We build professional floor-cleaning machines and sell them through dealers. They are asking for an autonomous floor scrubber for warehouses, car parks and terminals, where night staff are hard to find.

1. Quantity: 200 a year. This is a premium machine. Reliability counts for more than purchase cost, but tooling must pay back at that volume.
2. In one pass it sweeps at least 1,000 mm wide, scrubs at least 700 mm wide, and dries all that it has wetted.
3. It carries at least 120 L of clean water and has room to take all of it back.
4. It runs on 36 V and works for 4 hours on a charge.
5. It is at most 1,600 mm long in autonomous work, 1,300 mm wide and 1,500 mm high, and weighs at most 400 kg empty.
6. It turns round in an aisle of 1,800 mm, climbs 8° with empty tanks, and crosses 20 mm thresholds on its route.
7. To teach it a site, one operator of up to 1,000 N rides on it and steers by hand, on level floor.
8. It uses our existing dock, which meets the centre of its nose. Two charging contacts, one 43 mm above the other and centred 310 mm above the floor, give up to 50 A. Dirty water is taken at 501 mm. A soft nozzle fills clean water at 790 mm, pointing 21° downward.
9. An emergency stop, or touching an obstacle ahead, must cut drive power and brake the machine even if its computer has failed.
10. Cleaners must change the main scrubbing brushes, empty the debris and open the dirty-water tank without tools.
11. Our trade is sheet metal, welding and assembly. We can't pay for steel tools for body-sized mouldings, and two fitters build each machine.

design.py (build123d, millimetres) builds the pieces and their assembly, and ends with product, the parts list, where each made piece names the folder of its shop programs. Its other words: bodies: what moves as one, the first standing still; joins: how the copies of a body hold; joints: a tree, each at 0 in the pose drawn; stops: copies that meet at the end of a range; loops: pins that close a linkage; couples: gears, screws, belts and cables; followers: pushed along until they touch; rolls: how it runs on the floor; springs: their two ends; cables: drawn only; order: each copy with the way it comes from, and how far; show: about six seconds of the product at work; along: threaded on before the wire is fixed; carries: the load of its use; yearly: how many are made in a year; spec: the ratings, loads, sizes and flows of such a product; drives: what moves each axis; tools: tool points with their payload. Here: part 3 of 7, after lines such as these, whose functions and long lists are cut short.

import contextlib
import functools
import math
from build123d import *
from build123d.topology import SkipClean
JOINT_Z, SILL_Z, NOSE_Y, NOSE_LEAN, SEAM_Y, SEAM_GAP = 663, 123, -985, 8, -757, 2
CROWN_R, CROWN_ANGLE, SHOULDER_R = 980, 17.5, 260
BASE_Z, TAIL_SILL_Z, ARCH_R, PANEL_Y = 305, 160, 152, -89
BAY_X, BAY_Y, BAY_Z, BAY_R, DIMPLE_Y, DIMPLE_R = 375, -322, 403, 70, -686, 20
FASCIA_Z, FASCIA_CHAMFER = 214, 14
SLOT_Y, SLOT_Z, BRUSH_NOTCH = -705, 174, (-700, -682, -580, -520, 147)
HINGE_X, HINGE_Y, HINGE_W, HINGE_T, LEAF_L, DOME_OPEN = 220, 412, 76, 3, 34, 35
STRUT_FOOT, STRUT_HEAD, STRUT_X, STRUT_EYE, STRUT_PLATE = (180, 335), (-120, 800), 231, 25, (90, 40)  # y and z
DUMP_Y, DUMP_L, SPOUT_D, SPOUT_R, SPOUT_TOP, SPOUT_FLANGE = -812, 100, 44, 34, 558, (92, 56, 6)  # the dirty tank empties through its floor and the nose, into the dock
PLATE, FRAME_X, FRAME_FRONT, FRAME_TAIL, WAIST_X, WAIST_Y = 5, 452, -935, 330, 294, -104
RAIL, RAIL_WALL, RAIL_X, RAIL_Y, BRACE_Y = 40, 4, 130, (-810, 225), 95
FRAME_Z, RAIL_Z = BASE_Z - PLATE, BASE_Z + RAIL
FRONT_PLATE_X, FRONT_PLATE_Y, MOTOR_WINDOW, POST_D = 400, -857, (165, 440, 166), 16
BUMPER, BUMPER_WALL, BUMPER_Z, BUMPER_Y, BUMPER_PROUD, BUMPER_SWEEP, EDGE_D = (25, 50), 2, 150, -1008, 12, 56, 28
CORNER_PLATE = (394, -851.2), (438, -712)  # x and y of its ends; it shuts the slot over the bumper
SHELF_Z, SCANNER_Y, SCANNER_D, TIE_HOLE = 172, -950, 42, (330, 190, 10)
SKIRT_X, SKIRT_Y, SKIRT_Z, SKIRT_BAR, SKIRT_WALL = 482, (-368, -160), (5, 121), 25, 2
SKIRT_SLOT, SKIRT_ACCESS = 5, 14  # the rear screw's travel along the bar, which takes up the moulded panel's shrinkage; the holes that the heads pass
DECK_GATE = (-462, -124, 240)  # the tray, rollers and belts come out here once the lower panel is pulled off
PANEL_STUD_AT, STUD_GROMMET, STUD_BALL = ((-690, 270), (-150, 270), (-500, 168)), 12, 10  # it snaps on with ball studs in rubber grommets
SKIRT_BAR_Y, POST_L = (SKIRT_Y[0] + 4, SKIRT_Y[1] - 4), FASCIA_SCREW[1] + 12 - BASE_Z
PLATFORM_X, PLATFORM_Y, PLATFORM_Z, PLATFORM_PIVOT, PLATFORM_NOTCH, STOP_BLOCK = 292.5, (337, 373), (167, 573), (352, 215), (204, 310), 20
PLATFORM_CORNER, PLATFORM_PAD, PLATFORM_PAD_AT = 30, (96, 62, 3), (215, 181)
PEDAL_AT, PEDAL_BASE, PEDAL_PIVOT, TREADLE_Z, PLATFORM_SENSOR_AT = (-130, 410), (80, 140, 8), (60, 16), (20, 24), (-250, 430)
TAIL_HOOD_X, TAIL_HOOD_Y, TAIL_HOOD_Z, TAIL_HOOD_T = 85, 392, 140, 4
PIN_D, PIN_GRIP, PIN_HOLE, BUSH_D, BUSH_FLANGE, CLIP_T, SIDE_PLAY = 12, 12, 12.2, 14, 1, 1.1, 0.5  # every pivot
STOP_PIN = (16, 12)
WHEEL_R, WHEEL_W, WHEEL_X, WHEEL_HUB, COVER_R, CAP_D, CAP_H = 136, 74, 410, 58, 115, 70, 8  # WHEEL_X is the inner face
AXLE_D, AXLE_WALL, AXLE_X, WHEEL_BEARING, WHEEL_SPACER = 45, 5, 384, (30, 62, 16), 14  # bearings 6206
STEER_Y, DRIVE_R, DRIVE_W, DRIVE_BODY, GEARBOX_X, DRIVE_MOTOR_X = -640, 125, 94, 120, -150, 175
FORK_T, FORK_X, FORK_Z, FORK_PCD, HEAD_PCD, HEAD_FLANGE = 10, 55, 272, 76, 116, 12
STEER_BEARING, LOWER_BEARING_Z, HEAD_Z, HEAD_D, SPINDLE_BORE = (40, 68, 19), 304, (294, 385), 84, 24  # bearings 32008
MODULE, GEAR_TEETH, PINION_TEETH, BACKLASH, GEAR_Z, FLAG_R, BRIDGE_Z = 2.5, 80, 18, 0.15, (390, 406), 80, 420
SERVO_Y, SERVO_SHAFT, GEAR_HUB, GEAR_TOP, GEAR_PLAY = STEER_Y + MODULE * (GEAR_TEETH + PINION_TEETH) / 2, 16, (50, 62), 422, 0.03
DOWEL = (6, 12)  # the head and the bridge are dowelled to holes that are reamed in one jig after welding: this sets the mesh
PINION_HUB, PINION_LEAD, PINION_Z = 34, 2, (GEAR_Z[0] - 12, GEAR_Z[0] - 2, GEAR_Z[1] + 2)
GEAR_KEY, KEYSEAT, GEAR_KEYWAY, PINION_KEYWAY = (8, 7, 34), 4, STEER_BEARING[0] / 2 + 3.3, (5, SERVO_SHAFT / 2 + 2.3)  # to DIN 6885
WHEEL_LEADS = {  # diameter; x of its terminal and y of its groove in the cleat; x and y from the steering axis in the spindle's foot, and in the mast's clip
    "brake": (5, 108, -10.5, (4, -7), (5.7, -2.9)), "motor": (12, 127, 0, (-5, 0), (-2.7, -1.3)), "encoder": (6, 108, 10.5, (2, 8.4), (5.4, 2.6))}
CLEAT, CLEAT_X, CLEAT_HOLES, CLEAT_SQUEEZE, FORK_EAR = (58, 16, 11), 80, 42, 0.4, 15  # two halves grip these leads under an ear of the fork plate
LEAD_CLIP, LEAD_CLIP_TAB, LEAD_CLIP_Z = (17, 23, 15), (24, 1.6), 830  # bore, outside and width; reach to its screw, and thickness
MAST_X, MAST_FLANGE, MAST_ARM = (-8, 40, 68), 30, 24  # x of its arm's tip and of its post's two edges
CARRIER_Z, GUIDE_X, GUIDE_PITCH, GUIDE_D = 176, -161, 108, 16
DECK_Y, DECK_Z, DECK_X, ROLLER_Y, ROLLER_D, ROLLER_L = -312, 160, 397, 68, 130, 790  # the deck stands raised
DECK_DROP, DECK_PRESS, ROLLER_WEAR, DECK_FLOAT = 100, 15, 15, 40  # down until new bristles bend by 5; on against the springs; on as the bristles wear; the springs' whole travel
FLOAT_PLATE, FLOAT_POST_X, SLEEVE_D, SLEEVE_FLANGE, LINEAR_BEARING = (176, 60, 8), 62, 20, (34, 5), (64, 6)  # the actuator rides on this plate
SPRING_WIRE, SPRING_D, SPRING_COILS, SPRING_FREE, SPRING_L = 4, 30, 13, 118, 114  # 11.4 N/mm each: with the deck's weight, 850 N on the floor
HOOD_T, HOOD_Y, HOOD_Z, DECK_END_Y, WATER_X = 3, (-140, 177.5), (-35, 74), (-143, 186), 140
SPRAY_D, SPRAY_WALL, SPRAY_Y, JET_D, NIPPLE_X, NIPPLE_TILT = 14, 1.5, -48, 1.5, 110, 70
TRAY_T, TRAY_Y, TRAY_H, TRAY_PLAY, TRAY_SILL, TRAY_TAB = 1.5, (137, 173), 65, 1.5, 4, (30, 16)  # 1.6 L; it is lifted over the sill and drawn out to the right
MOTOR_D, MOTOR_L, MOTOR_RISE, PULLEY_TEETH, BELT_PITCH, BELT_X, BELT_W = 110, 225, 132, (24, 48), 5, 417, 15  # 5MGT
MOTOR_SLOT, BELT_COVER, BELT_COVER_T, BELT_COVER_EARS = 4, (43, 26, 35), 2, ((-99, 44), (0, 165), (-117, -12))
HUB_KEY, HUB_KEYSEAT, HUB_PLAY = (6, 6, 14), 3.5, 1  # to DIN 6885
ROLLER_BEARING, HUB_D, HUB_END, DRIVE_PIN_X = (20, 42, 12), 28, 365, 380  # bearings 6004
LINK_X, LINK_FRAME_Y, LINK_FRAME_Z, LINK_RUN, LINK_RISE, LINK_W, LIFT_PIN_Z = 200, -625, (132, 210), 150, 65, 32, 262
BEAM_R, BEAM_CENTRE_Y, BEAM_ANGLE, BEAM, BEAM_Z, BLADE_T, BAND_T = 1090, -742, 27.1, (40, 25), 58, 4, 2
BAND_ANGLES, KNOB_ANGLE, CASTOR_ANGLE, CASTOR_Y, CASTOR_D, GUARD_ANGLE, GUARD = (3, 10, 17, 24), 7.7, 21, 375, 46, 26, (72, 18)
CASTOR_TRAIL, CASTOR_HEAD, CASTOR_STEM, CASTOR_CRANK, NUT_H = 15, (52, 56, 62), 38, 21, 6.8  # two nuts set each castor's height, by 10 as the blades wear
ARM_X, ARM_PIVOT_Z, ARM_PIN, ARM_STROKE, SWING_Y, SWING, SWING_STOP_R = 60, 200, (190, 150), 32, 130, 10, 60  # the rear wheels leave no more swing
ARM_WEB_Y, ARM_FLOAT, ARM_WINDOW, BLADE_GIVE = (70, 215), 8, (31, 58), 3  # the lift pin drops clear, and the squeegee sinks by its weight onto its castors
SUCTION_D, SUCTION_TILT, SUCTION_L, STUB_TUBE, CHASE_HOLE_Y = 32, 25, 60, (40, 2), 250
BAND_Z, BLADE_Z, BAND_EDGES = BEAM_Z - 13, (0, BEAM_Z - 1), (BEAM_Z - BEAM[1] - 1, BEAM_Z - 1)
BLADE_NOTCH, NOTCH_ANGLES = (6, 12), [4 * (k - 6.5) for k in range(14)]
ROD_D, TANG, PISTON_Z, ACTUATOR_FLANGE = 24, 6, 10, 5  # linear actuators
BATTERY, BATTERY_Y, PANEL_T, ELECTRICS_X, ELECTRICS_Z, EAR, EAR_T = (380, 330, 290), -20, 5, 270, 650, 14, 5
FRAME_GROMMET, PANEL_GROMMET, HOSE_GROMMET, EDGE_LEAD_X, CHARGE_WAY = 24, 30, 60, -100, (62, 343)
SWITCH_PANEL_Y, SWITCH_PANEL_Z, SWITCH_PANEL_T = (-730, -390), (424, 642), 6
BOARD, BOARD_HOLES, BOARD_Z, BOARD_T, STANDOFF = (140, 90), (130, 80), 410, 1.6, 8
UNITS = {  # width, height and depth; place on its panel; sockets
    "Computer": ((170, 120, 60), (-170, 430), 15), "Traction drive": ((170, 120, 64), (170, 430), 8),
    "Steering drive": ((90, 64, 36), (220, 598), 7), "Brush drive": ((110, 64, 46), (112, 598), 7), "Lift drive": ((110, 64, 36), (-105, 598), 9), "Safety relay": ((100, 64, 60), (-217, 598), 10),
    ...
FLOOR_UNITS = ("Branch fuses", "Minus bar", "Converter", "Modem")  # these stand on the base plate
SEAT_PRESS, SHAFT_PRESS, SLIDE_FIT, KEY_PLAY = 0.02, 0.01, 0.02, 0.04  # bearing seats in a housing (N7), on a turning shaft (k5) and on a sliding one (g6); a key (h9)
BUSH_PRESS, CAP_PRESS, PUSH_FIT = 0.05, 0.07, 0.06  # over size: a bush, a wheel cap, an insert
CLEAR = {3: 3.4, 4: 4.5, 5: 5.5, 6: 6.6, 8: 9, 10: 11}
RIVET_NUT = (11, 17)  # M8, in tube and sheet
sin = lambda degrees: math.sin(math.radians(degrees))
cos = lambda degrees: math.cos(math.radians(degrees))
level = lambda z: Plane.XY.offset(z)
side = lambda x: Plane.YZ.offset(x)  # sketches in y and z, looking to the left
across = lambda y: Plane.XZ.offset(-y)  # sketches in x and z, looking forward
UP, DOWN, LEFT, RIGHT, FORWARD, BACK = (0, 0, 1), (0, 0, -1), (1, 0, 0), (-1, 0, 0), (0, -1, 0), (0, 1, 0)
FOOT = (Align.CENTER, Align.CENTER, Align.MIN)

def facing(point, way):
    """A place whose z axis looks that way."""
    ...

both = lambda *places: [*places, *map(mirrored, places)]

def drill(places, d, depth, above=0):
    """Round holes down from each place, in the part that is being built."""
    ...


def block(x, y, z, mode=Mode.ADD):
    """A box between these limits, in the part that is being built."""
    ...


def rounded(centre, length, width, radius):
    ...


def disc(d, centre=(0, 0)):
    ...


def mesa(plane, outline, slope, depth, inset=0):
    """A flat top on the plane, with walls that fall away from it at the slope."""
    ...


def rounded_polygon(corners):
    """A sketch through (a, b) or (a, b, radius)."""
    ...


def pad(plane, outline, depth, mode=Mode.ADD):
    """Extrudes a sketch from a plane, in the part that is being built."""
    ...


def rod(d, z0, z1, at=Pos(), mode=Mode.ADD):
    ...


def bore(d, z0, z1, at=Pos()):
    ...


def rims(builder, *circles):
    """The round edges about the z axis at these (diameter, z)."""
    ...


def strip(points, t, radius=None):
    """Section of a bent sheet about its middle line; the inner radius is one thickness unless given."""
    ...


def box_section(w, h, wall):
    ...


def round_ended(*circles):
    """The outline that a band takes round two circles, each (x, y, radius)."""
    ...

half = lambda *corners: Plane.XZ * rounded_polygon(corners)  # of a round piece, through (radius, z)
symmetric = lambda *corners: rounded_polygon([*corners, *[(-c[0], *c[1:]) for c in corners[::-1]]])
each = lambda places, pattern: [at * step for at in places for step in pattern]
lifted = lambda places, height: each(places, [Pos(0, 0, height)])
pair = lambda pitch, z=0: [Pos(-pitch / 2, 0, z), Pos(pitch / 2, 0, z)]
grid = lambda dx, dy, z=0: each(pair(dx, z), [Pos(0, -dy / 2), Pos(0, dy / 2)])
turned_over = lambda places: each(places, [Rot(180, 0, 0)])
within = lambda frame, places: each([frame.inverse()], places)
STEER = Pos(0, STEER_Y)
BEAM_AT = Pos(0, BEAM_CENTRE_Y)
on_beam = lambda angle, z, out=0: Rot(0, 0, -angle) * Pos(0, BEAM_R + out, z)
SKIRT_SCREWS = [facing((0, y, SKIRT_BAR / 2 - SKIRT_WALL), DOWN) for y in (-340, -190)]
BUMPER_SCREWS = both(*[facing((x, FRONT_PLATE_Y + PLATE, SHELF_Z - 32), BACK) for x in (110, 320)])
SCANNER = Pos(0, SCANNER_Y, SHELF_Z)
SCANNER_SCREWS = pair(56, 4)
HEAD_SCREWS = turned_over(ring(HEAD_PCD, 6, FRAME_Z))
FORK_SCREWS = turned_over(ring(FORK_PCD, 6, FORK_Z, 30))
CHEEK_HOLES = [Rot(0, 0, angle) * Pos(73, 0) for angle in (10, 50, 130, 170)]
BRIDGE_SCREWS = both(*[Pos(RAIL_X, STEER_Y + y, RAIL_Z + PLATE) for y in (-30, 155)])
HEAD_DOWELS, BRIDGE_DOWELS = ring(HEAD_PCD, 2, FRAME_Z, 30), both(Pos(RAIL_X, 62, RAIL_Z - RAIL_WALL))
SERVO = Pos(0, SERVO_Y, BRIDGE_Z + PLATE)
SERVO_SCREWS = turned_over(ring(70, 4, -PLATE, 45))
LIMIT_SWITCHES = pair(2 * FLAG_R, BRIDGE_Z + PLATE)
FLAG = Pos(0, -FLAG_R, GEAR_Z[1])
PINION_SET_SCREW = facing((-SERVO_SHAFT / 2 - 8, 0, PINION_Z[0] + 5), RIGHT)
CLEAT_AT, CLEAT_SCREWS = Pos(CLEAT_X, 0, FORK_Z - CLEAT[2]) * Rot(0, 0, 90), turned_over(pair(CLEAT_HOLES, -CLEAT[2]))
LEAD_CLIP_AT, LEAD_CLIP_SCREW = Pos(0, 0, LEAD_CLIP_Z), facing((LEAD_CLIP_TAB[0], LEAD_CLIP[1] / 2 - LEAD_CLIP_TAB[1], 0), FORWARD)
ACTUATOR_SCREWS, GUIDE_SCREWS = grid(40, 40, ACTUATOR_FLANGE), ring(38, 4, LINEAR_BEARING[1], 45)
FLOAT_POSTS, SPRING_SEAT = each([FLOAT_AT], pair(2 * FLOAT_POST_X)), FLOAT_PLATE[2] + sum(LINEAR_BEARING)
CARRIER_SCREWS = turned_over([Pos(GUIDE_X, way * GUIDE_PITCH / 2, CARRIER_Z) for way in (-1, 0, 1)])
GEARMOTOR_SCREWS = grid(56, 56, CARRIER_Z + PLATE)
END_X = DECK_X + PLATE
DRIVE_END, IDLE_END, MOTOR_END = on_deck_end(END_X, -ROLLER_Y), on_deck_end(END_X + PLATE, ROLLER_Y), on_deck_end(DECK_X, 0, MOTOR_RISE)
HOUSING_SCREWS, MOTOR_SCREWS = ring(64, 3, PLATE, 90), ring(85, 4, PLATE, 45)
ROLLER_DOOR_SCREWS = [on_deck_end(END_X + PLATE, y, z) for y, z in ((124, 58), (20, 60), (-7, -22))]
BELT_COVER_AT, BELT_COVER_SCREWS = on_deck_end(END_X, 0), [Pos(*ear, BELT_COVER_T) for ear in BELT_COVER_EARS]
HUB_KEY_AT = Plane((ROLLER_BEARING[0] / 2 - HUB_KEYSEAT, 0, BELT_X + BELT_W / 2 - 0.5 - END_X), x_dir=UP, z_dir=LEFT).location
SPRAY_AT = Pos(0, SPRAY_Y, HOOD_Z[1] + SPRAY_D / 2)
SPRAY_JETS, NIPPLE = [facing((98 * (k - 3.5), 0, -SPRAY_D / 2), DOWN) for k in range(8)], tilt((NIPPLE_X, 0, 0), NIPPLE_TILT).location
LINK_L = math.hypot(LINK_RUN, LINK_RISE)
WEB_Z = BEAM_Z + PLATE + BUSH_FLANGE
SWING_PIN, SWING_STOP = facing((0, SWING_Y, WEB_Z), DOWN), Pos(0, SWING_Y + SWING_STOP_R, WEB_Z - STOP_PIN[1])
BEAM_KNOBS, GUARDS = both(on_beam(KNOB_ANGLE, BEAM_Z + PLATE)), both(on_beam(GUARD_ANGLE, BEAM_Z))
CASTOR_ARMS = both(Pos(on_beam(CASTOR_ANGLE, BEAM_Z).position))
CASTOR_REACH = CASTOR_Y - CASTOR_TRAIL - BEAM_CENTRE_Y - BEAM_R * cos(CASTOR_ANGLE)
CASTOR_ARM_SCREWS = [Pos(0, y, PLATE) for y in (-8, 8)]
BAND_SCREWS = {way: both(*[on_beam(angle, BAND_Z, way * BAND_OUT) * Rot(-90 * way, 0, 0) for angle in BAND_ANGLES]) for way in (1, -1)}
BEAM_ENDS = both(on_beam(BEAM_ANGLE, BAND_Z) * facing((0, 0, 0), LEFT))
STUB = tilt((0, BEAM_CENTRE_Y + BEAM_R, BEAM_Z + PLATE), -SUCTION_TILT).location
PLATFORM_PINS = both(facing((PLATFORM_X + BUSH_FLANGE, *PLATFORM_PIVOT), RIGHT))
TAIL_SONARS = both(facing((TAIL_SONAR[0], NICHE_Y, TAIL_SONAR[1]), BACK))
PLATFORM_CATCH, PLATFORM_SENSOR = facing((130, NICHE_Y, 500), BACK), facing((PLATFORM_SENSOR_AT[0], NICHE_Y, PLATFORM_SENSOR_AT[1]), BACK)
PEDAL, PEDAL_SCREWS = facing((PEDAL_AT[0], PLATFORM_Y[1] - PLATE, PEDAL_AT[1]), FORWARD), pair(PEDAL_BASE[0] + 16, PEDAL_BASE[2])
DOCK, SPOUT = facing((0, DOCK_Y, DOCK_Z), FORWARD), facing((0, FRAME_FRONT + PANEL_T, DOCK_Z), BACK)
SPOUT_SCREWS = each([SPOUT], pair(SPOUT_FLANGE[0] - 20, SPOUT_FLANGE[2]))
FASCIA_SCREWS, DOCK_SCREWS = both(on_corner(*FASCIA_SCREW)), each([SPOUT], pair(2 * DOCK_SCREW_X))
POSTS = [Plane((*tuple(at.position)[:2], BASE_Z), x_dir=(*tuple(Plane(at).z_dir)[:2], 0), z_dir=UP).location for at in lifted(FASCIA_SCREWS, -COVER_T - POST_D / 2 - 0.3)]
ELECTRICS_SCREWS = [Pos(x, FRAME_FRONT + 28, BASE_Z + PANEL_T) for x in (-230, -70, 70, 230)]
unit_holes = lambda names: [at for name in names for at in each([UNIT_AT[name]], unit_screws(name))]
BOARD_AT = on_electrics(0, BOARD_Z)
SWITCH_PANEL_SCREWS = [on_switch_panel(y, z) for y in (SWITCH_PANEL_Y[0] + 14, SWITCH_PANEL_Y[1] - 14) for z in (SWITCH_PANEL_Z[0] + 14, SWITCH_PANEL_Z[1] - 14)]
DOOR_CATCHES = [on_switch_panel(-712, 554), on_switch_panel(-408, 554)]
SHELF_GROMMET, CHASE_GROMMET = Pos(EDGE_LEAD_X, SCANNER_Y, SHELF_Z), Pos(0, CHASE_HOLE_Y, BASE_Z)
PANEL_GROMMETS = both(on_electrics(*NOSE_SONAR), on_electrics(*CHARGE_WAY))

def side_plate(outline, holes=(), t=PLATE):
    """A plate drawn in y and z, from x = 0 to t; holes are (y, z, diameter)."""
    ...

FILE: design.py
def make_flank_plate():
    """The lower panel snaps into its three grommets."""
    front, (gate_front, gate_rear, gate_top) = SEAM_Y - 8, DECK_GATE
    outline = rounded_polygon([(front, FRAME_Z), (front, FASCIA_Z), (SLOT_Y + 5, FASCIA_Z, 15), (SLOT_Y + 5, 150, 10), (gate_front, 150, 10), (gate_front, gate_top, 15), (gate_rear, gate_top, 10), (gate_rear, FRAME_Z)])
    return side_plate(outline, [(y, z, STUD_GROMMET) for y, z in PANEL_STUD_AT])


def make_front_plate():
    with BuildPart() as plate:
        block((-FRONT_PLATE_X, FRONT_PLATE_X), (FRONT_PLATE_Y, FRONT_PLATE_Y + PLATE), (SILL_Z, FRAME_Z))
        drill(BUMPER_SCREWS, CLEAR[8], PLATE)
        drill(both(facing((TIE_HOLE[0], FRONT_PLATE_Y, TIE_HOLE[1]), FORWARD)), TIE_HOLE[2], PLATE)
    return plate.part


def make_corner_plate():
    return side_plate(rounded_polygon([(0, FRAME_Z), (0, SHELF_Z + 2, 5), (math.dist(*CORNER_PLATE), SHELF_Z + 2, 5), (math.dist(*CORNER_PLATE), FRAME_Z)]))


def make_link_hanger():
    y, (low, high) = LINK_FRAME_Y, LINK_FRAME_Z
    return side_plate(rounded_polygon([(y - 80, FRAME_Z), (y - 20, low - 22, 18), (y + 20, low - 22, 18), (y + 50, FRAME_Z)]), [(y, low, PIN_HOLE), (y, high, PIN_HOLE)])


def make_arm_lug():
    top = FRAME_Z - RAIL
    return side_plate(rounded_polygon([(-16, top), (-20, ARM_PIVOT_Z - 20, 18), (20, ARM_PIVOT_Z - 20, 18), (16, top)]), [(0, ARM_PIVOT_Z, PIN_HOLE)])


def make_strut_lug():
    y, z = STRUT_FOOT
    return side_plate(rounded_polygon([(y - 30, BASE_Z), (y + 30, BASE_Z), (y + 16, z + 18, 12), (y - 16, z + 18, 12)]), [(y, z, 8)], FORK_T)


def make_stop_block():
    with BuildPart() as stop:
        Box(STOP_BLOCK, STOP_BLOCK, STOP_BLOCK, align=FOOT)
    return stop.part


def make_stop_pin():
    with BuildPart() as stop:
        rod(STOP_PIN[0], 0, STOP_PIN[1])
    return stop.part


def make_fascia_post():
    with BuildPart() as post:
        rod(POST_D, 0, POST_L)
        drill(within(POSTS[0], FASCIA_SCREWS[:1]), 5, POST_D + 6)
    return post.part


def make_skirt_bar():
    """The front screw locates it, and the rear one stands in a slot."""
    front, rear = SKIRT_SCREWS
    with BuildPart() as bar:
        pad(across(SKIRT_BAR_Y[1]), box_section(SKIRT_BAR, SKIRT_BAR, SKIRT_WALL), SKIRT_BAR_Y[1] - SKIRT_BAR_Y[0])
        drill([front], CLEAR[5], SKIRT_WALL)
        with BuildSketch(Plane(rear)):
            SlotCenterToCenter(SKIRT_SLOT, CLEAR[5], rotation=90)
        extrude(amount=-SKIRT_WALL, mode=Mode.SUBTRACT)
        drill(SKIRT_SCREWS, SKIRT_ACCESS, 0, above=SKIRT_BAR)  # for the screws' heads
    return bar.part


def make_skirt():
    return side_plate(rounded_polygon([(SKIRT_Y[0], SKIRT_Z[1]), (SKIRT_Y[0], SKIRT_Z[0], 6), (SKIRT_Y[1], SKIRT_Z[0], 6), (SKIRT_Y[1], SKIRT_Z[1])]))


def make_axle_tube():
    with BuildPart() as tube:
        rod(AXLE_D, -AXLE_X, AXLE_X)
        bore(AXLE_D - 2 * AXLE_WALL, -AXLE_X, AXLE_X)
    return tube.part


AXLE_SEAT = 2 * WHEEL_BEARING[2] + WHEEL_SPACER


def make_stub_axle():
    root, spigot = AXLE_X - WHEEL_X, AXLE_D - 2 * AXLE_WALL - 0.3
    with BuildPart() as stub:
        rod(spigot, root - 40, root)
        rod(AXLE_D, root, root + 10)
        rod(38, root + 10, 0)
        rod(WHEEL_BEARING[0] - SLIDE_FIT, 0, AXLE_SEAT - 0.5)
        rod(17.6, AXLE_SEAT - 0.5, AXLE_SEAT + 2.65)  # thread relief
        rod(20, AXLE_SEAT + 2.65, AXLE_SEAT + 17)  # M20 x 1.5
        chamfer(rims(stub, (spigot, root - 40), (WHEEL_BEARING[0] - SLIDE_FIT, AXLE_SEAT - 0.5), (20, AXLE_SEAT + 17)), 1)
    return stub.part


# ======== Bumper
BUMPER_CROWN_R, BUMPER_CORNER_R = CROWN_R + BUMPER_PROUD - BUMPER[0] / 2, SHOULDER_R + BUMPER_PROUD - BUMPER[0] / 2


def bumper_line(out=0, sweep_angle=BUMPER_SWEEP):
    """The middle line of the bumper's tube, or a line so far outside it, from right to left."""
    crown, corner = BUMPER_CROWN_R + out, BUMPER_CORNER_R + out
    centre = Vector(0, BUMPER_Y + BUMPER[0] / 2 + BUMPER_CROWN_R)
    way = lambda angle: Vector(sin(angle), -cos(angle))
    with BuildLine() as line:
        ThreePointArc(*[centre + way(a) * crown for a in (-CROWN_ANGLE, 0, CROWN_ANGLE)])
        for hand in (1, -1):
            ThreePointArc(*[centre + way(hand * CROWN_ANGLE) * (crown - corner) + way(hand * (CROWN_ANGLE + a)) * corner for a in (0, sweep_angle / 2, sweep_angle)])
    return line.wire()

def along_bumper(section, line):
    start = Plane(line @ 0, x_dir=(line % 0).cross(Vector(UP)), z_dir=line % 0)
    with BuildPart() as bar:
        sweep(start * section, line)
    return bar.part


def make_bumper_tube():
    return along_bumper(box_section(*BUMPER, BUMPER_WALL), bumper_line())


def make_bumper_shelf():
    edge = bumper_line(-BUMPER[0] / 2 - 0.2)
    with BuildSketch() as plan:
        with BuildLine():
            add(edge)
            Line(edge @ 0, edge @ 1)
        make_face()
    y, z = FRONT_PLATE_Y - PLATE / 2, SHELF_Z - PLATE / 2
    with BuildPart() as shelf:
        pad(level(SHELF_Z - PLATE), plan.sketch, PLATE)
        block((-FRONT_PLATE_X + 14, FRONT_PLATE_X - 14), (y - 20, 0), (0, 300), Mode.SUBTRACT)
        block((-FRONT_PLATE_X - 3, FRONT_PLATE_X + 3), (FRONT_PLATE_Y - 3, 0), (0, 300), Mode.SUBTRACT)
        block((-600, 600), (SEAM_Y - 30, 0), (0, 300), Mode.SUBTRACT)
        pad(side(20 - FRONT_PLATE_X), strip([(y - 20, z), (y, z), (y, SILL_Z + 2)], PLATE), 2 * FRONT_PLATE_X - 40)
        drill(BUMPER_SCREWS, RIVET_NUT[0], 2 * PLATE)
        drill(each([SCANNER], SCANNER_SCREWS), 4, 10)
        drill([SHELF_GROMMET], FRAME_GROMMET, PLATE)  # for the safety edge's lead
    return shelf.part


# ======== Rear wheels and platform
def make_wheel_spacer():
    with BuildPart() as spacer:
        rod(38, 0, WHEEL_SPACER)
        bore(WHEEL_BEARING[0] + 0.2, 0, WHEEL_SPACER)
    return spacer.part


COVER_SHEET, COVER_LINE = 1.5, [(WHEEL_BEARING[1] / 2 + 0.2, 0), (62, 0), (98, 12), (COVER_R, 14)]


def make_wheel_cover():
    with BuildPart() as cover:
        revolve(Plane.XZ * strip(COVER_LINE, COVER_SHEET, 24), Axis.Z)
    return cover.part


def make_wheel_cap():
    """Its spigot is pressed into the hub, and holds the cover."""
    with BuildPart() as cap:
        rod(CAP_D, 0, CAP_H)
        rod(WHEEL_BEARING[1] + CAP_PRESS, -11, 0)
        bore(46, -11, CAP_H - 3)
        chamfer(rims(cap, (CAP_D, CAP_H)), 1.5)
        chamfer(rims(cap, (WHEEL_BEARING[1] + CAP_PRESS, -11)), 0.5)
    return cap.part


def platform_outline(margin):
    with BuildSketch() as outline:
        low, top, x = PLATFORM_Z[0] + margin, PLATFORM_Z[1] - margin, PLATFORM_X - 2 * PLATE - 1 - margin
        add(symmetric((PLATFORM_X + 10, low), (PLATFORM_X + 10, top - PLATFORM_CORNER - 5), (x, top - PLATFORM_CORNER - 5), (x, top, PLATFORM_CORNER)))
        add(rounded((0, PLATFORM_NOTCH[1] - 150 + margin), PLATFORM_NOTCH[0] + 2 * margin, 300, 20), mode=Mode.SUBTRACT)
        add(disc(448 + 2 * margin, (0, PLATFORM_Z[1] + 181)), mode=Mode.SUBTRACT)  # the hand hold
    return outline.sketch


def make_platform():
    x, y = PLATFORM_X - PLATE / 2, PLATFORM_Y[1] - PLATE / 2
    with BuildPart() as tread:
        pad(level(PLATFORM_Z[0]), strip([(-x, PLATFORM_Y[0]), (-x, y), (x, y), (x, PLATFORM_Y[0])], PLATE), PLATFORM_Z[1] - PLATFORM_Z[0])
        pad(across(PLATFORM_Y[1] + 1), platform_outline(0), 50, Mode.INTERSECT)
        flange_top = PLATFORM_Z[1] - PLATFORM_CORNER - 5
        pad(side(-WAIST_X), rounded_polygon([(PLATFORM_Y[0] - 1, flange_top - 22), (PLATFORM_Y[0] + 22, flange_top + 1), (PLATFORM_Y[0] - 1, flange_top + 1)]), 2 * WAIST_X, Mode.SUBTRACT)
        drill(each([PEDAL], PEDAL_SCREWS), 5, 20)
        drill(lifted(PLATFORM_PINS, BUSH_FLANGE + PLATE), BUSH_D, PLATE)
        drill(lifted(TAIL_SONARS, 50), 24, 50)
    return tread.part


def make_platform_pad():
    """Doubles the tread where the rider's weight bends it over the stops."""
    with BuildPart() as doubler:
        pad(Plane.XY, rounded((0, 0), *PLATFORM_PAD[:2], 6), PLATFORM_PAD[2])
    return doubler.part


MAT_T = 3


def make_platform_mat():
    with BuildPart() as mat:
        pad(across(PLATFORM_Y[1] - PLATE), platform_outline(8), MAT_T)
        block((22 - PLATFORM_X, PLATFORM_X - 22), PLATFORM_Y, (PLATFORM_PIVOT[1], 600), Mode.INTERSECT)
        drill(lifted([*TAIL_SONARS, PLATFORM_CATCH], 50), 36, 50)
        pad(Plane(PEDAL), rounded((0, 0), PEDAL_BASE[0] + 36, PEDAL_BASE[1] + 4, 6), MAT_T, Mode.SUBTRACT)
    return mat.part


def make_tail_hood():
    t = TAIL_HOOD_T
    x, top = TAIL_HOOD_X - t / 2, FRAME_Z - t / 2
    with BuildPart() as hood:
        pad(side(2 * t - x), strip([(300, top), (PLATFORM_PIVOT[0], top), (TAIL_HOOD_Y, top - 44), (TAIL_HOOD_Y, TAIL_HOOD_Z)], t), 2 * x - 4 * t)
        pad(level(TAIL_HOOD_Z), strip([(-x, TAIL_HOOD_Y - 48), (-x, TAIL_HOOD_Y), (x, TAIL_HOOD_Y), (x, TAIL_HOOD_Y - 48)], t), top - 54 - TAIL_HOOD_Z)
    return hood.part


def pin(grip, nose=3):
    """A headed pin with the groove of a DIN 6799 clip."""
    d, groove = PIN_D - 0.05, grip + CLIP_T + 0.05
    with BuildPart() as headed:
        rod(18, 0, 3)
        rod(d, -grip, 0)
        rod(9, -groove, -grip)
        rod(d, -groove - nose, -groove)
        chamfer(rims(headed, (18, 3), (d, -groove - nose)), 0.6)
    return headed.part


def make_pivot_pin():
    return pin(PIN_GRIP)


def make_lift_pin():
    """Clipped to the actuator's eye; its nose lifts the squeegee arm."""
    return pin(TANG + 0.3, 10)


def make_hinge_pin():
    return pin(HINGE_W + 0.6)


# ======== Steering
def make_fork_plate():
    with BuildPart() as plate:
        pad(level(FORK_Z), rounded((FORK_EAR / 2, 0), 2 * (FORK_X + FORK_T + 10) + FORK_EAR, 156, 10), FORK_T)
        bore(STEER_BEARING[0] + 0.3, FORK_Z, FORK_Z + FORK_T)
        drill(FORK_SCREWS, CLEAR[8], FORK_T)
        drill(each([CLEAT_AT], CLEAT_SCREWS), 4, 2 * CLEAT[2] + FORK_T)
    return plate.part


def make_fork_cheek():
    top, notch = FORK_Z - DRIVE_R, DRIVE_BODY / 2 + 0.5
    with BuildPart() as cheek:
        with BuildSketch():
            add(symmetric((15, top - 24, 6), (15, top), (68, top), (92, 20, 30), (92, -10, 8), (notch, -10), (notch, 0)))
            Circle(notch, mode=Mode.SUBTRACT)
        extrude(amount=FORK_T)
        drill(lifted(CHEEK_HOLES, FORK_T), CLEAR[10], FORK_T)
    return cheek.part


KEY_Z = GEAR_TOP - 2 - GEAR_KEY[2] / 2


def make_spindle():
    d, foot = STEER_BEARING[0], FORK_Z + FORK_T
    with BuildPart() as spindle:
        rod(d - SLIDE_FIT, foot - 4, GEAR_TOP - 0.5)
        rod(96, foot, foot + 10)
        rod(50, foot + 10, LOWER_BEARING_Z)  # runs in the lip seal
        rod(d - 2.4, GEAR_TOP - 0.5, GEAR_TOP + 2.15)  # thread relief
        rod(d, GEAR_TOP + 2.15, GEAR_TOP + 12)  # M40 x 1.5
        bore(SPINDLE_BORE, foot - 4, GEAR_TOP + 12)
        chamfer(rims(spindle, (d - SLIDE_FIT, foot - 4), (d, GEAR_TOP + 12), (SPINDLE_BORE, foot - 4), (SPINDLE_BORE, GEAR_TOP + 12)), 1)
        drill(FORK_SCREWS, 8, FORK_T + 10)
        pad(Plane((d / 2 - KEYSEAT, 0, KEY_Z), x_dir=UP, z_dir=LEFT), rounded((0, 0), GEAR_KEY[2], GEAR_KEY[0], GEAR_KEY[0]), 5, Mode.SUBTRACT)
    return spindle.part


def make_steering_head():
    d, width, (foot, top) = STEER_BEARING[1] - SEAT_PRESS, STEER_BEARING[2], HEAD_Z
    with BuildPart() as head:
        rod(HEAD_D, foot, top)
        rod(HEAD_PCD + 22, BASE_Z, BASE_Z + HEAD_FLANGE)
        bore(61, foot, top)
        bore(d, foot, LOWER_BEARING_Z + width)
        bore(d, top - width, top)
        chamfer(rims(head, (d, foot), (d, top), (HEAD_D, foot), (HEAD_D, top)), 1)
        drill(HEAD_SCREWS, 8, PLATE + HEAD_FLANGE)
        drill(turned_over(HEAD_DOWELS), DOWEL[0], PLATE + HEAD_FLANGE)
    return head.part


def gear_outline(teeth):
    """Involute teeth of 20 degrees; one stands on the x axis."""
    pitch = MODULE * teeth / 2
    base, root, tip = pitch * cos(20), pitch - 1.25 * MODULE, pitch + MODULE
    involute = lambda r: math.degrees(math.tan(math.acos(base / r)) - math.acos(base / r))
    flank = lambda r: math.degrees((math.pi * MODULE / 2 - BACKLASH) / 2 / pitch) + involute(pitch) - involute(max(r, base))
    at = lambda r, angle: (r * cos(angle), r * sin(angle))
    foot = max(base, root)
    with BuildSketch() as outline:
        with BuildLine():
            for middle in (360 * k / teeth for k in range(teeth)):
                for hand in (-1, 1):
                    ThreePointArc(*[at(r, middle + hand * flank(r)) for r in (foot, (foot + tip) / 2, tip)])
                    if foot > root:
                        Line(at(root, middle + hand * flank(root)), at(foot, middle + hand * flank(root)))
                ThreePointArc(*[at(tip, middle + hand * flank(tip)) for hand in (-1, 0, 1)])
                ThreePointArc(at(root, middle + flank(root)), at(root, middle + 180 / teeth), at(root, middle + 360 / teeth - flank(root)))
        make_face()
    return outline.sketch


def make_steering_gear():
    d = STEER_BEARING[0]
    with BuildPart() as gear:
        pad(level(GEAR_Z[0]), gear_outline(GEAR_TEETH), GEAR_Z[1] - GEAR_Z[0])
        rod(GEAR_HUB[0], HEAD_Z[1], GEAR_Z[0])
        rod(GEAR_HUB[1], GEAR_Z[1], GEAR_TOP)
        bore(d + GEAR_PLAY, HEAD_Z[1], GEAR_TOP)
        block((0, GEAR_KEYWAY), (-GEAR_KEY[0] / 2, GEAR_KEY[0] / 2), (HEAD_Z[1], GEAR_TOP), Mode.SUBTRACT)
        drill([FLAG], 8, 16)
    return gear.part


def make_steering_pinion():
    (foot, low, top), (key, reach) = PINION_Z, PINION_KEYWAY
    with BuildPart() as pinion:
        pad(level(low), gear_outline(PINION_TEETH), top - low)
        tip = MODULE * (PINION_TEETH + 2) / 2
        revolve(half((tip - PINION_LEAD, low), (tip + 1, low), (tip + 1, low + PINION_LEAD + 1)), Axis.Z, mode=Mode.SUBTRACT)  # leads the teeth into mesh
        rod(PINION_HUB, foot, low)
        bore(SERVO_SHAFT, foot, top)
        block((0, reach), (-key / 2, key / 2), (foot, top), Mode.SUBTRACT)
        drill([PINION_SET_SCREW], 5, 10, above=2)
    return pinion.part


def make_steering_bridge():
    leg, foot, top = RAIL_X - RAIL / 2 + PLATE / 2, RAIL_Z + PLATE / 2, BRIDGE_Z + PLATE / 2
    with BuildPart() as bridge:
        pad(across(175), strip([(-leg - 40, foot), (-leg, foot), (-leg, top), (leg, top), (leg, foot), (leg + 40, foot)], PLATE), 230)
        drill([Pos(0, 0, top + 3)], 70, PLATE + 1)
        drill(within(STEER, [SERVO]), 50.3, PLATE)
        drill(within(STEER, each([SERVO], SERVO_SCREWS)), CLEAR[6], PLATE)
        drill(within(STEER, BRIDGE_SCREWS), CLEAR[8], PLATE)
        drill(turned_over(BRIDGE_DOWELS), DOWEL[0], DOWEL[1])
        drill(LIMIT_SWITCHES, 12, PLATE)
    return bridge.part


def make_lead_cleat():
    """One half, on its parting face. Each groove is narrower than its lead, which the halves grip as they are screwed shut."""
    length, width, t = CLEAT
    with BuildPart() as cleat:
        pad(Plane.XY, rounded((0, 0), length, width, 3), t)
        for d, _, groove, _, _ in WHEEL_LEADS.values():
            bore(d - CLEAT_SQUEEZE, -width / 2, width / 2, facing((groove, 0, 0), BACK))
        chamfer([e for e in cleat.edges().filter_by(GeomType.CIRCLE) if abs(e.arc_center.Y) > width / 2 - 0.01], 0.5)
        drill(pair(CLEAT_HOLES, t), CLEAR[4], t)
    return cleat.part


def make_lead_mast():
    """An angle on the bridge. Its arm holds the wheel drive's leads on the steering axis, up in the dirty tank's dry vault."""
    (tip, inner, outer), face = MAST_X, LEAD_CLIP[1] / 2
    foot, low, top = BRIDGE_Z + PLATE, LEAD_CLIP_Z - MAST_ARM / 2, LEAD_CLIP_Z + MAST_ARM / 2
    with BuildPart() as mast:
        pad(level(foot), strip([(inner, face + PLATE / 2), (outer - PLATE / 2, face + PLATE / 2), (outer - PLATE / 2, face + MAST_FLANGE)], PLATE), top - foot)
        pad(across(face + PLATE), rounded_polygon([(inner, top), (tip, top, 6), (tip, low, 6), (inner, low - MAST_ARM)]), PLATE)
        drill([LEAD_CLIP_AT * LEAD_CLIP_SCREW], 6, LEAD_CLIP_TAB[1] + PLATE)
    return mast.part


# ======== Side brushes
def make_brush_carrier():
    with BuildPart() as carrier:
        reach = GUIDE_PITCH / 2 + 16
        pad(level(CARRIER_Z), rounded_polygon([(GUIDE_X - 18, reach, 12), (GUIDE_X - 18, -reach, 12), (GUIDE_X + 20, -reach, 20), (-45, -40, 40), (40, -40, 8), (40, 40, 8), (-45, 40, 40), (GUIDE_X + 20, reach, 20)]), PLATE)
        drill(CARRIER_SCREWS, CLEAR[8], PLATE)
        drill(GEARMOTOR_SCREWS, CLEAR[6], PLATE)
    return carrier.part


def make_guide_rod():
    length = BASE_Z + 12 - CARRIER_Z - PLATE
    with BuildPart() as guide:
        rod(GUIDE_D - 0.02, 0, length)
        chamfer(rims(guide, (GUIDE_D - 0.02, length)), 1)
        bore(8, 0, 19)
    return guide.part


# ======== The scrub deck: a TIG weldment of stainless steel, about the middle between its rollers
def make_deck_hood():
    """The spray bar's jets spray through its roof onto the front roller."""
    front, rear, top = HOOD_Y[0] + HOOD_T / 2, HOOD_Y[1] - HOOD_T / 2, HOOD_Z[1] - HOOD_T / 2
    with BuildPart() as hood:
        pad(side(-DECK_X), strip([(front, HOOD_Z[0]), (front, top), (rear, top), (rear, HOOD_Z[0])], HOOD_T), 2 * DECK_X)
        drill(turned_over(each([SPRAY_AT], SPRAY_JETS)), 6, HOOD_T)
    return hood.part


def make_tray_rail():
    """Welded under the hood's rear wall; the tray slides on it, behind its lip."""
    lip, ledge = TRAY_Y[0] - TRAY_PLAY - HOOD_T / 2, HOOD_Z[0] - HOOD_T / 2
    with BuildPart() as rail:
        pad(side(-DECK_X), strip([(lip, ledge + 15), (lip, ledge), (HOOD_Y[1], ledge)], HOOD_T), 2 * DECK_X)
    return rail.part


def deck_end(idle_edge, drive_edge):
    """The motor slides up in its slots to tighten the belt."""
    low, top, tower = HOOD_Z[0] - 6, HOOD_Z[1] + 7, MOTOR_D / 2 + 3
    with BuildPart() as end:
        with BuildSketch(side(DECK_X)):
            shoulder = lambda way, edge: [(way * tower, MOTOR_RISE + tower, tower - 1), (way * tower, top, 10), (way * edge, top, 10), (way * edge, low, 3)]
            add(rounded_polygon([*shoulder(1, idle_edge), *shoulder(-1, drive_edge)[::-1]]))
            with Locations((ROLLER_Y, 0)):
                Circle(ROLLER_D / 2 + 2, mode=Mode.SUBTRACT)
                Rectangle(ROLLER_D + 4, ROLLER_D, align=(Align.CENTER, Align.MAX), mode=Mode.SUBTRACT)
            for places, d in (([MOTOR_END], 40.3), (each([MOTOR_END], MOTOR_SCREWS), CLEAR[6])):
                with Locations(*[(at.position.Y, at.position.Z) for at in places]):
                    SlotCenterToCenter(MOTOR_SLOT, d, rotation=90, mode=Mode.SUBTRACT)
        extrude(amount=PLATE)
        drill([DRIVE_END], 46.3, PLATE)
        drill([*each([DRIVE_END], HOUSING_SCREWS), *ROLLER_DOOR_SCREWS], 5, 2 * PLATE)
        drill(each([BELT_COVER_AT], BELT_COVER_SCREWS), 4, 2 * PLATE)
    return end.part


def make_deck_end():
    return deck_end(DECK_END_Y[1], -DECK_END_Y[0])


def make_right_deck_end():
    """The tray comes out through its window."""
    with BuildPart() as end:
        add(deck_end(-DECK_END_Y[0], DECK_END_Y[1]))
        pad(side(DECK_X), rounded((-sum(TRAY_Y) / 2, HOOD_Z[0] + TRAY_SILL + TRAY_H / 2 + 2), TRAY_Y[1] - TRAY_Y[0] + 2 * TRAY_PLAY, TRAY_H + 4, 2), PLATE, Mode.SUBTRACT)
    return end.part


def make_roller_door():
    with BuildPart() as door:
        pad(side(END_X), rounded_polygon([(-16, -41, 8), (142, -41, 8), (142, 70, 12), (10, 70, 10), (-16, -10, 20)]), PLATE)
        drill([IDLE_END], 46.3, PLATE)
        drill(each([IDLE_END], HOUSING_SCREWS), 5, 2 * PLATE)
        drill(ROLLER_DOOR_SCREWS, CLEAR[5], PLATE)
    return door.part


def belt_room(t):
    """What lies under the belt cover's face (t = 0) or back."""
    large, small, height = BELT_COVER
    with BuildPart() as room:
        pad(Plane.XY, round_ended((-ROLLER_Y, 0, large - t), (0, MOTOR_RISE, small - t)), height - t)
        draft(room.faces().filter_by(Plane.XY, reverse=True), Plane.XY, 1)
        fillet(room.edges().group_by(Axis.Z)[-1], 3 - t)
    return room.part


def make_belt_cover():
    with BuildPart() as cover:
        add(belt_room(0))
        for ear in BELT_COVER_EARS:
            add(mesa(level(BELT_COVER_T), disc(22, ear), 89, BELT_COVER_T))
        add(belt_room(BELT_COVER_T), mode=Mode.SUBTRACT)
        drill(BELT_COVER_SCREWS, CLEAR[4], BELT_COVER_T)
    return cover.part


def make_deck_lug():
    y, (low, high) = LINK_FRAME_Y + LINK_RUN - DECK_Y, [z + LINK_RISE - DECK_Z for z in LINK_FRAME_Z]
    outline = rounded_polygon([(y - 20, low - 20, 18), (HOOD_Y[0], low - 20), (HOOD_Y[0], HOOD_Z[1], 2 * HOOD_T), (-64, HOOD_Z[1]), (-64, HOOD_Z[1] + 10), (y + 14, high + 18, 20), (y - 20, high + 18, 18)])
    return side_plate(outline, [(y, low, PIN_HOLE), (y, high, PIN_HOLE)])


def make_lift_rib():
    """The actuator's pin slides in the greased slot as the links swing."""
    z, foot, shift = LIFT_PIN_Z - DECK_Z, HOOD_Z[1], LINK_L - LINK_RUN
    with BuildPart() as rib:
        with BuildSketch(side(0)):
            add(rounded_polygon([(HOOD_Y[0] + 8, foot), (HOOD_Y[1] - 8, foot), (HOOD_Y[1] - 8, foot + 14), (24, z + 18, 30), (SPRAY_Y - 14, z + 18, 30), (HOOD_Y[0] + 8, foot + 14)]))
            with Locations((-shift / 2, z)):
                SlotCenterToCenter(shift + 4, PIN_HOLE, mode=Mode.SUBTRACT)
            with Locations((SPRAY_Y, foot)):
                SlotCenterToCenter(SPRAY_D, SPRAY_D + 2, rotation=90, mode=Mode.SUBTRACT)  # over the spray bar
        extrude(amount=PLATE)
    return rib.part


def make_spray_bar():
    with BuildPart() as bar:
        rod(SPRAY_D, -DECK_X, DECK_X, facing((0, 0, 0), LEFT))
        bore(SPRAY_D - 2 * SPRAY_WALL, -DECK_X, DECK_X, facing((0, 0, 0), LEFT))
        drill(SPRAY_JETS, JET_D, 3)
        drill([NIPPLE * Pos(0, 0, SPRAY_D / 2)], 8, SPRAY_D / 2)
    return bar.part


def make_spray_nipple():
    with BuildPart() as nipple:
        rod(7.9, SPRAY_D / 2 - 3, SPRAY_D / 2)
        rod(10, SPRAY_D / 2, 36)
        bore(5, 0, 36)
        chamfer(rims(nipple, (10, 36)), 1)
    return nipple.part


def make_deck_link():
    with BuildPart() as link:
        pad(Plane.XY, rounded((LINK_L / 2, 0), LINK_L + LINK_W, LINK_W, LINK_W), PLATE)
        drill([Pos(x, 0, PLATE) for x in (0, LINK_L)], BUSH_D, PLATE)
    return link.part


def make_bearing_housing():
    d, width = ROLLER_BEARING[1] - SEAT_PRESS, ROLLER_BEARING[2]
    with BuildPart() as housing:
        rod(46, -4, 0)
        rod(76, 0, PLATE)
        rod(52, PLATE, width + 2)
        bore(36, 0, width + 2)
        bore(d, -4, width - 1)
        chamfer(rims(housing, (46, -4), (d, -4), (52, width + 2)), 0.5)
        drill(HOUSING_SCREWS, CLEAR[5], PLATE)
    return housing.part


def roller_hub(face_x, tail):
    """From the face that its housing stands on; a cross pin drives the roller's slotted core."""
    d, nose = ROLLER_BEARING[0] + SHAFT_PRESS, HUB_END + HUB_PLAY - face_x
    with BuildPart() as hub:
        rod(HUB_D, nose, -4)
        rod(25, -4, -1)
        rod(d, -1, tail)
        chamfer(rims(hub, (HUB_D, nose), (d, tail)), 1)
        drill([facing((HUB_D / 2, 0, DRIVE_PIN_X - face_x), LEFT)], 6, HUB_D)
    return hub.part


def make_drive_hub():
    with BuildPart() as hub:
        add(roller_hub(END_X, BELT_X + BELT_W + 1 - END_X))
        pad(Plane(HUB_KEY_AT), rounded((0, 0), HUB_KEY[2], HUB_KEY[0], HUB_KEY[0]), 5, Mode.SUBTRACT)
    return hub.part


def make_idler_hub():
    return roller_hub(END_X + PLATE, ROLLER_BEARING[2] + 1)

def make_debris_tray():
    """The rear roller throws the debris over its front wall."""
    t, (tab_l, tab_w) = TRAY_T, TRAY_TAB
    front, rear, floor, top, x = TRAY_Y[0] + t / 2, TRAY_Y[1] - t / 2, HOOD_Z[0] + t / 2, HOOD_Z[0] + TRAY_H, DECK_X - 3
    with BuildPart() as tray:
        pad(side(4 - x), strip([(front, top), (front, floor), (TRAY_Y[1], floor)], t), 2 * x - 8)
        pad(across(rear - 4), strip([(-x - tab_l, top - t), (-x, top - t), (-x, floor), (x, floor), (x, top)], t), rear - front - 8)
        block((-x - tab_l, t - x), (front + 4 + tab_w, rear), (top - 5 * t, top), Mode.SUBTRACT)  # the grip tab passes the rear tyre
        with Locations((0, front, floor + 24)), GridLocations(30, 0, 25, 1):
            Box(3, 2 * t, 32, mode=Mode.SUBTRACT)  # drain slots
    return tray.part


def make_tray_back():
    """Welded on, for the trough is too narrow for the brake."""
    with BuildPart() as back:
        pad(across(TRAY_Y[1]), rounded((0, HOOD_Z[0] + (TRAY_H + TRAY_T) / 2), 2 * (DECK_X - 7), TRAY_H - TRAY_T, 1), TRAY_T)
    return back.part


def make_float_plate():
    """It rests on the frame until the rollers meet the floor; then the actuator lifts it against the springs."""
    length, width, t = FLOAT_PLATE
    with BuildPart() as plate:
        pad(Plane.XY, rounded((0, 0), length, width, 14), t)
        bore(ROD_D + 11, 0, t)
        drill(pair(2 * FLOAT_POST_X, t), GUIDE_D + 2, t)
        drill(lifted(ACTUATOR_SCREWS, t), 5, 20)
        drill(each(pair(2 * FLOAT_POST_X, t), GUIDE_SCREWS), 4, 20)
    return plate.part


FLOAT_POST_L, SLEEVE_L = SPRING_SEAT + DECK_FLOAT, SPRING_L - DECK_FLOAT


def make_float_post():
    with BuildPart() as post:
        rod(GUIDE_D - 0.02, 0, FLOAT_POST_L)
        chamfer(rims(post, (GUIDE_D - 0.02, FLOAT_POST_L)), 1)
        bore(8, 0, 19)
        bore(8, FLOAT_POST_L - 15, FLOAT_POST_L)
    return post.part


def make_spring_sleeve():
    """Its flange seats the spring, and its foot stops the plate before the spring closes."""
    d, t = SLEEVE_FLANGE
    with BuildPart() as sleeve:
        rod(SLEEVE_D, 0, SLEEVE_L)
        rod(d, SLEEVE_L, SLEEVE_L + t)
        bore(CLEAR[8], 0, SLEEVE_L + t)
        chamfer(rims(sleeve, (SLEEVE_D, 0), (d, SLEEVE_L + t)), 0.5)
    return sleeve.part


def make_deck_spring():
    return make_ring(SPRING_D - 2 * SPRING_WIRE, SPRING_D, SPRING_L)


# ======== Squeegee; its curved pieces are built about the centre of their arc
def arc_bar(out, z):
    """A curved bar between these distances outside the beam's middle line, and these heights."""
    start = Plane.YZ.rotated((0, 0, -BEAM_ANGLE))
    revolve(start * rounded_polygon([(BEAM_R + out[0], z[0]), (BEAM_R + out[1], z[0]), (BEAM_R + out[1], z[1]), (BEAM_R + out[0], z[1])]), Axis.Z, 2 * BEAM_ANGLE)


def make_squeegee_beam():
    with BuildPart() as beam:
        arc_bar((-BEAM[0] / 2, BEAM[0] / 2), (BEAM_Z - BEAM[1], BEAM_Z))
        drill([on_beam(0, BEAM_Z)], SUCTION_D, BEAM[1])
        drill([*BEAM_KNOBS, *GUARDS], 8, BEAM[1] + PLATE)
        drill(each(CASTOR_ARMS, CASTOR_ARM_SCREWS), 6, BEAM[1] + PLATE)
        drill([*BAND_SCREWS[1], *BAND_SCREWS[-1]], 5, 18)
        drill(BEAM_ENDS, 5, 10)
    return beam.part


def beam_strip(way, inner, t, z):
    with BuildPart() as curved:
        arc_bar((way * inner, way * (inner + t)), z)
        drill(BAND_SCREWS[way], CLEAR[5], 8, above=1)
    return curved.part


def make_front_blade():
    with BuildPart() as blade:
        add(beam_strip(-1, BEAM[0] / 2, BLADE_T, BLADE_Z))
        with Locations(*[on_beam(angle, 0, -BEAM[0] / 2) for angle in NOTCH_ANGLES]):
            Box(BLADE_NOTCH[0], 20, 2 * BLADE_NOTCH[1], mode=Mode.SUBTRACT)  # the water comes in here
    return blade.part


def make_rear_blade():
    return beam_strip(1, BEAM[0] / 2, BLADE_T, BLADE_Z)


def make_front_band():
    return beam_strip(-1, BEAM[0] / 2 + BLADE_T, BAND_T, BAND_EDGES)


def make_rear_band():
    return beam_strip(1, BEAM[0] / 2 + BLADE_T, BAND_T, BAND_EDGES)


def make_end_flap():
    with BuildPart() as flap:
        pad(Plane.XY, rounded((0, 13 - BEAM_Z / 2), BEAM[0] + 2 * BLADE_T, BEAM_Z - 2, 3), BLADE_T)
        bore(CLEAR[5], 0, BLADE_T)
    return flap.part


def make_guard_roller():
    with BuildPart() as roller:
        rod(GUARD[0], 0, GUARD[1])
        bore(12.3, 0, GUARD[1])
        chamfer(rims(roller, (GUARD[0], 0), (GUARD[0], GUARD[1])), 2)
    return roller.part


def make_guard_sleeve():
    with BuildPart() as sleeve:
        rod(12, 0, GUARD[1] + 0.6)
        bore(9, 0, GUARD[1] + 0.6)
    return sleeve.part


def make_castor_arm():
    t = PLATE
    with BuildPart() as arm:
        pad(side(-15), strip([(-24, t / 2), (28, t / 2), (28 + CASTOR_CRANK, CASTOR_CRANK + t / 2), (CASTOR_REACH + 15, CASTOR_CRANK + t / 2)], t), 30)
        pad(Plane.XY, rounded((0, (CASTOR_REACH - 9) / 2), 30, CASTOR_REACH + 39, 12), CASTOR_CRANK + t, Mode.INTERSECT)
        drill(CASTOR_ARM_SCREWS, CLEAR[6], t)
        bore(CLEAR[8], 0, CASTOR_CRANK + t, Pos(0, CASTOR_REACH))
    return arm.part


def make_swing_plate():
    """The knobs sit in open slots, so that the squeegee breaks away if it catches."""
    rear, knob = BEAM_CENTRE_Y + BEAM_R + 30, (BEAM_AT * BEAM_KNOBS[0]).position
    with BuildPart() as plate:
        with BuildSketch(level(BEAM_Z)):
            add(symmetric((knob.X + 26, rear - 8, 10), (knob.X + 26, rear - 70, 20), (50, rear - 130, 40), (44, SWING_Y - 50, 40)))
            add(rounded((0, rear - 20), 90, 40, 8))
            add([rounded((way * knob.X, knob.Y + 30 - CLEAR[8] / 2), CLEAR[8], 60, CLEAR[8] / 2 - 0.1) for way in (1, -1)], mode=Mode.SUBTRACT)
            with BuildLine() as stop:
                CenterArc((0, SWING_Y), SWING_STOP_R, 90 - SWING, 2 * SWING)
            SlotArc(stop.wire(), STOP_PIN[0] + 0.2, mode=Mode.SUBTRACT)
        extrude(amount=PLATE)
        drill([Pos(0, SWING_Y, BEAM_Z + PLATE)], BUSH_D, PLATE)
        drill([Pos(STUB.position)], SUCTION_D, PLATE)
    return plate.part


def make_suction_stub():
    with BuildPart() as stub:
        rod(STUB_TUBE[0], -20, SUCTION_L)
        bore(STUB_TUBE[0] - 2 * STUB_TUBE[1], -20, SUCTION_L)
        split(bisect_by=Plane(STUB.inverse() * Pos(STUB.position)))
    return stub.part


def make_arm_web():
    with BuildPart() as web:
        block((PLATE - ARM_X, ARM_X - PLATE), ARM_WEB_Y, (WEB_Z, WEB_Z + PLATE))
        drill([SWING_PIN], PIN_HOLE, PLATE)
    return web.part


def make_arm_cheek():
    """It reaches over the axle to the pivot. The lift pin bears only on the top of its window."""
    (front, rear), (pin_y, pin_z) = ARM_WEB_Y, ARM_PIN
    with BuildSketch() as cheek:
        add(rounded_polygon([(front, WEB_Z), (rear, WEB_Z), (rear, pin_z + 20, 14), (130, pin_z + 20, 30), (40, ARM_PIVOT_Z + 18, 30), (-18, ARM_PIVOT_Z + 18, 17), (-18, ARM_PIVOT_Z - 18, 17), (22, ARM_PIVOT_Z - 18, 20), (front, WEB_Z + 46, 20)]))
        add(rounded((pin_y - 7.5, pin_z + (PIN_D - ARM_WINDOW[1]) / 2), *ARM_WINDOW, 5), mode=Mode.SUBTRACT)
    return side_plate(cheek.sketch, [(0, ARM_PIVOT_Z, BUSH_D)])


# ======== Electrics
SWITCHGEAR = [name for name, (_, _, sockets) in UNITS.items() if not sockets]
CONTROLS = [name for name in UNITS if name not in [*SWITCHGEAR, *FLOOR_UNITS, "Sensor hub"]]


def make_electrics_panel():
    y, z = FRAME_FRONT + PANEL_T / 2, BASE_Z + PANEL_T / 2
    with BuildPart() as panel:
        pad(side(-ELECTRICS_X), strip([(y, ELECTRICS_Z), (y, z), (y + 42, z)], PANEL_T), 2 * ELECTRICS_X)
        drill(ELECTRICS_SCREWS, CLEAR[5], PANEL_T)
        drill([*unit_holes(CONTROLS), *SPOUT_SCREWS], 5, 12)
        drill(DOCK_SCREWS, CLEAR[5], PANEL_T)
        drill([SPOUT], SPOUT_D + 0.6, PANEL_T)
        drill(each([BOARD_AT], grid(*BOARD_HOLES)), 3, PANEL_T)
        drill(PANEL_GROMMETS, PANEL_GROMMET, PANEL_T)
    return panel.part


def make_switch_panel():
    (front, rear), (low, top) = SWITCH_PANEL_Y, SWITCH_PANEL_Z
    with BuildPart() as panel:
        pad(side(BAY_X), rounded(((front + rear) / 2, (low + top) / 2), rear - front, top - low, 10), SWITCH_PANEL_T)
        drill(SWITCH_PANEL_SCREWS, CLEAR[5], SWITCH_PANEL_T)
        drill([*unit_holes(SWITCHGEAR), *DOOR_CATCHES], 5, 12)
    return panel.part


def make_power_board():
    """Switches the pump, valve, lights and contactor coil."""
    with BuildPart() as board:
        pad(Plane.XY, rounded((0, 0), *BOARD, 3), BOARD_T)
        drill(grid(*BOARD_HOLES, BOARD_T), 3.2, BOARD_T)
    return board.part


# ======== Standard parts
def hex_socket(af, top, depth):
    with BuildSketch() as key:
        RegularPolygon(af / 2, 6, major_radius=False)
    pad(level(top - depth), key.sketch, depth, Mode.SUBTRACT)


@functools.cache
def make_cap_screw(d, length):
    head, key = {3: (5.5, 2.5), 4: (7, 3), 5: (8.5, 4), 6: (10, 5), 8: (13, 6), 10: (16, 8)}[d]
    with BuildPart() as screw:
        rod(head, 0, d)
        rod(d, -length, 0)
        hex_socket(key, d, 0.55 * d)
    return screw.part


@functools.cache
def make_button_screw(d, length):
    head, key = {4: (7.6, 2.5), 5: (9.5, 3), 6: (10.5, 4), 8: (14, 5)}[d]
    with BuildPart() as screw:
        revolve(half((0, -length), (d / 2, -length), (d / 2, 0), (head / 2, 0), (head / 2, 0.08 * d), (0.4 * head, 0.33 * d), (0.22 * head, 0.55 * d), (0, 0.55 * d)), Axis.Z)
        hex_socket(key, 0.55 * d, 0.35 * d)
    return screw.part


def make_set_screw(d, length):
    with BuildPart() as screw:
        rod(d, -length, 0)
        hex_socket(d / 2, 0, 2.3)
    return screw.part


def make_tapping_screw():
    with BuildPart() as screw:
        revolve(half((0, -16), (0.4, -16), (2.1, -12.6), (2.1, 0), (4, 0), (4, 2), (2.6, 3.5), (0, 3.5)), Axis.Z)
    return screw.part


def make_shoulder_screw():
    with BuildPart() as screw:
        rod(16, STRUT_EYE, STRUT_EYE + 7)
        rod(10, 0, STRUT_EYE)
        rod(8, -13, 0)
        hex_socket(5, STRUT_EYE + 7, 4)
    return screw.part


def make_nut(d, af, height):
    with BuildPart() as nut:
        with BuildSketch():
            RegularPolygon(af / 2, 6, major_radius=False)
            Circle(d / 2, mode=Mode.SUBTRACT)
        extrude(amount=height)
    return nut.part
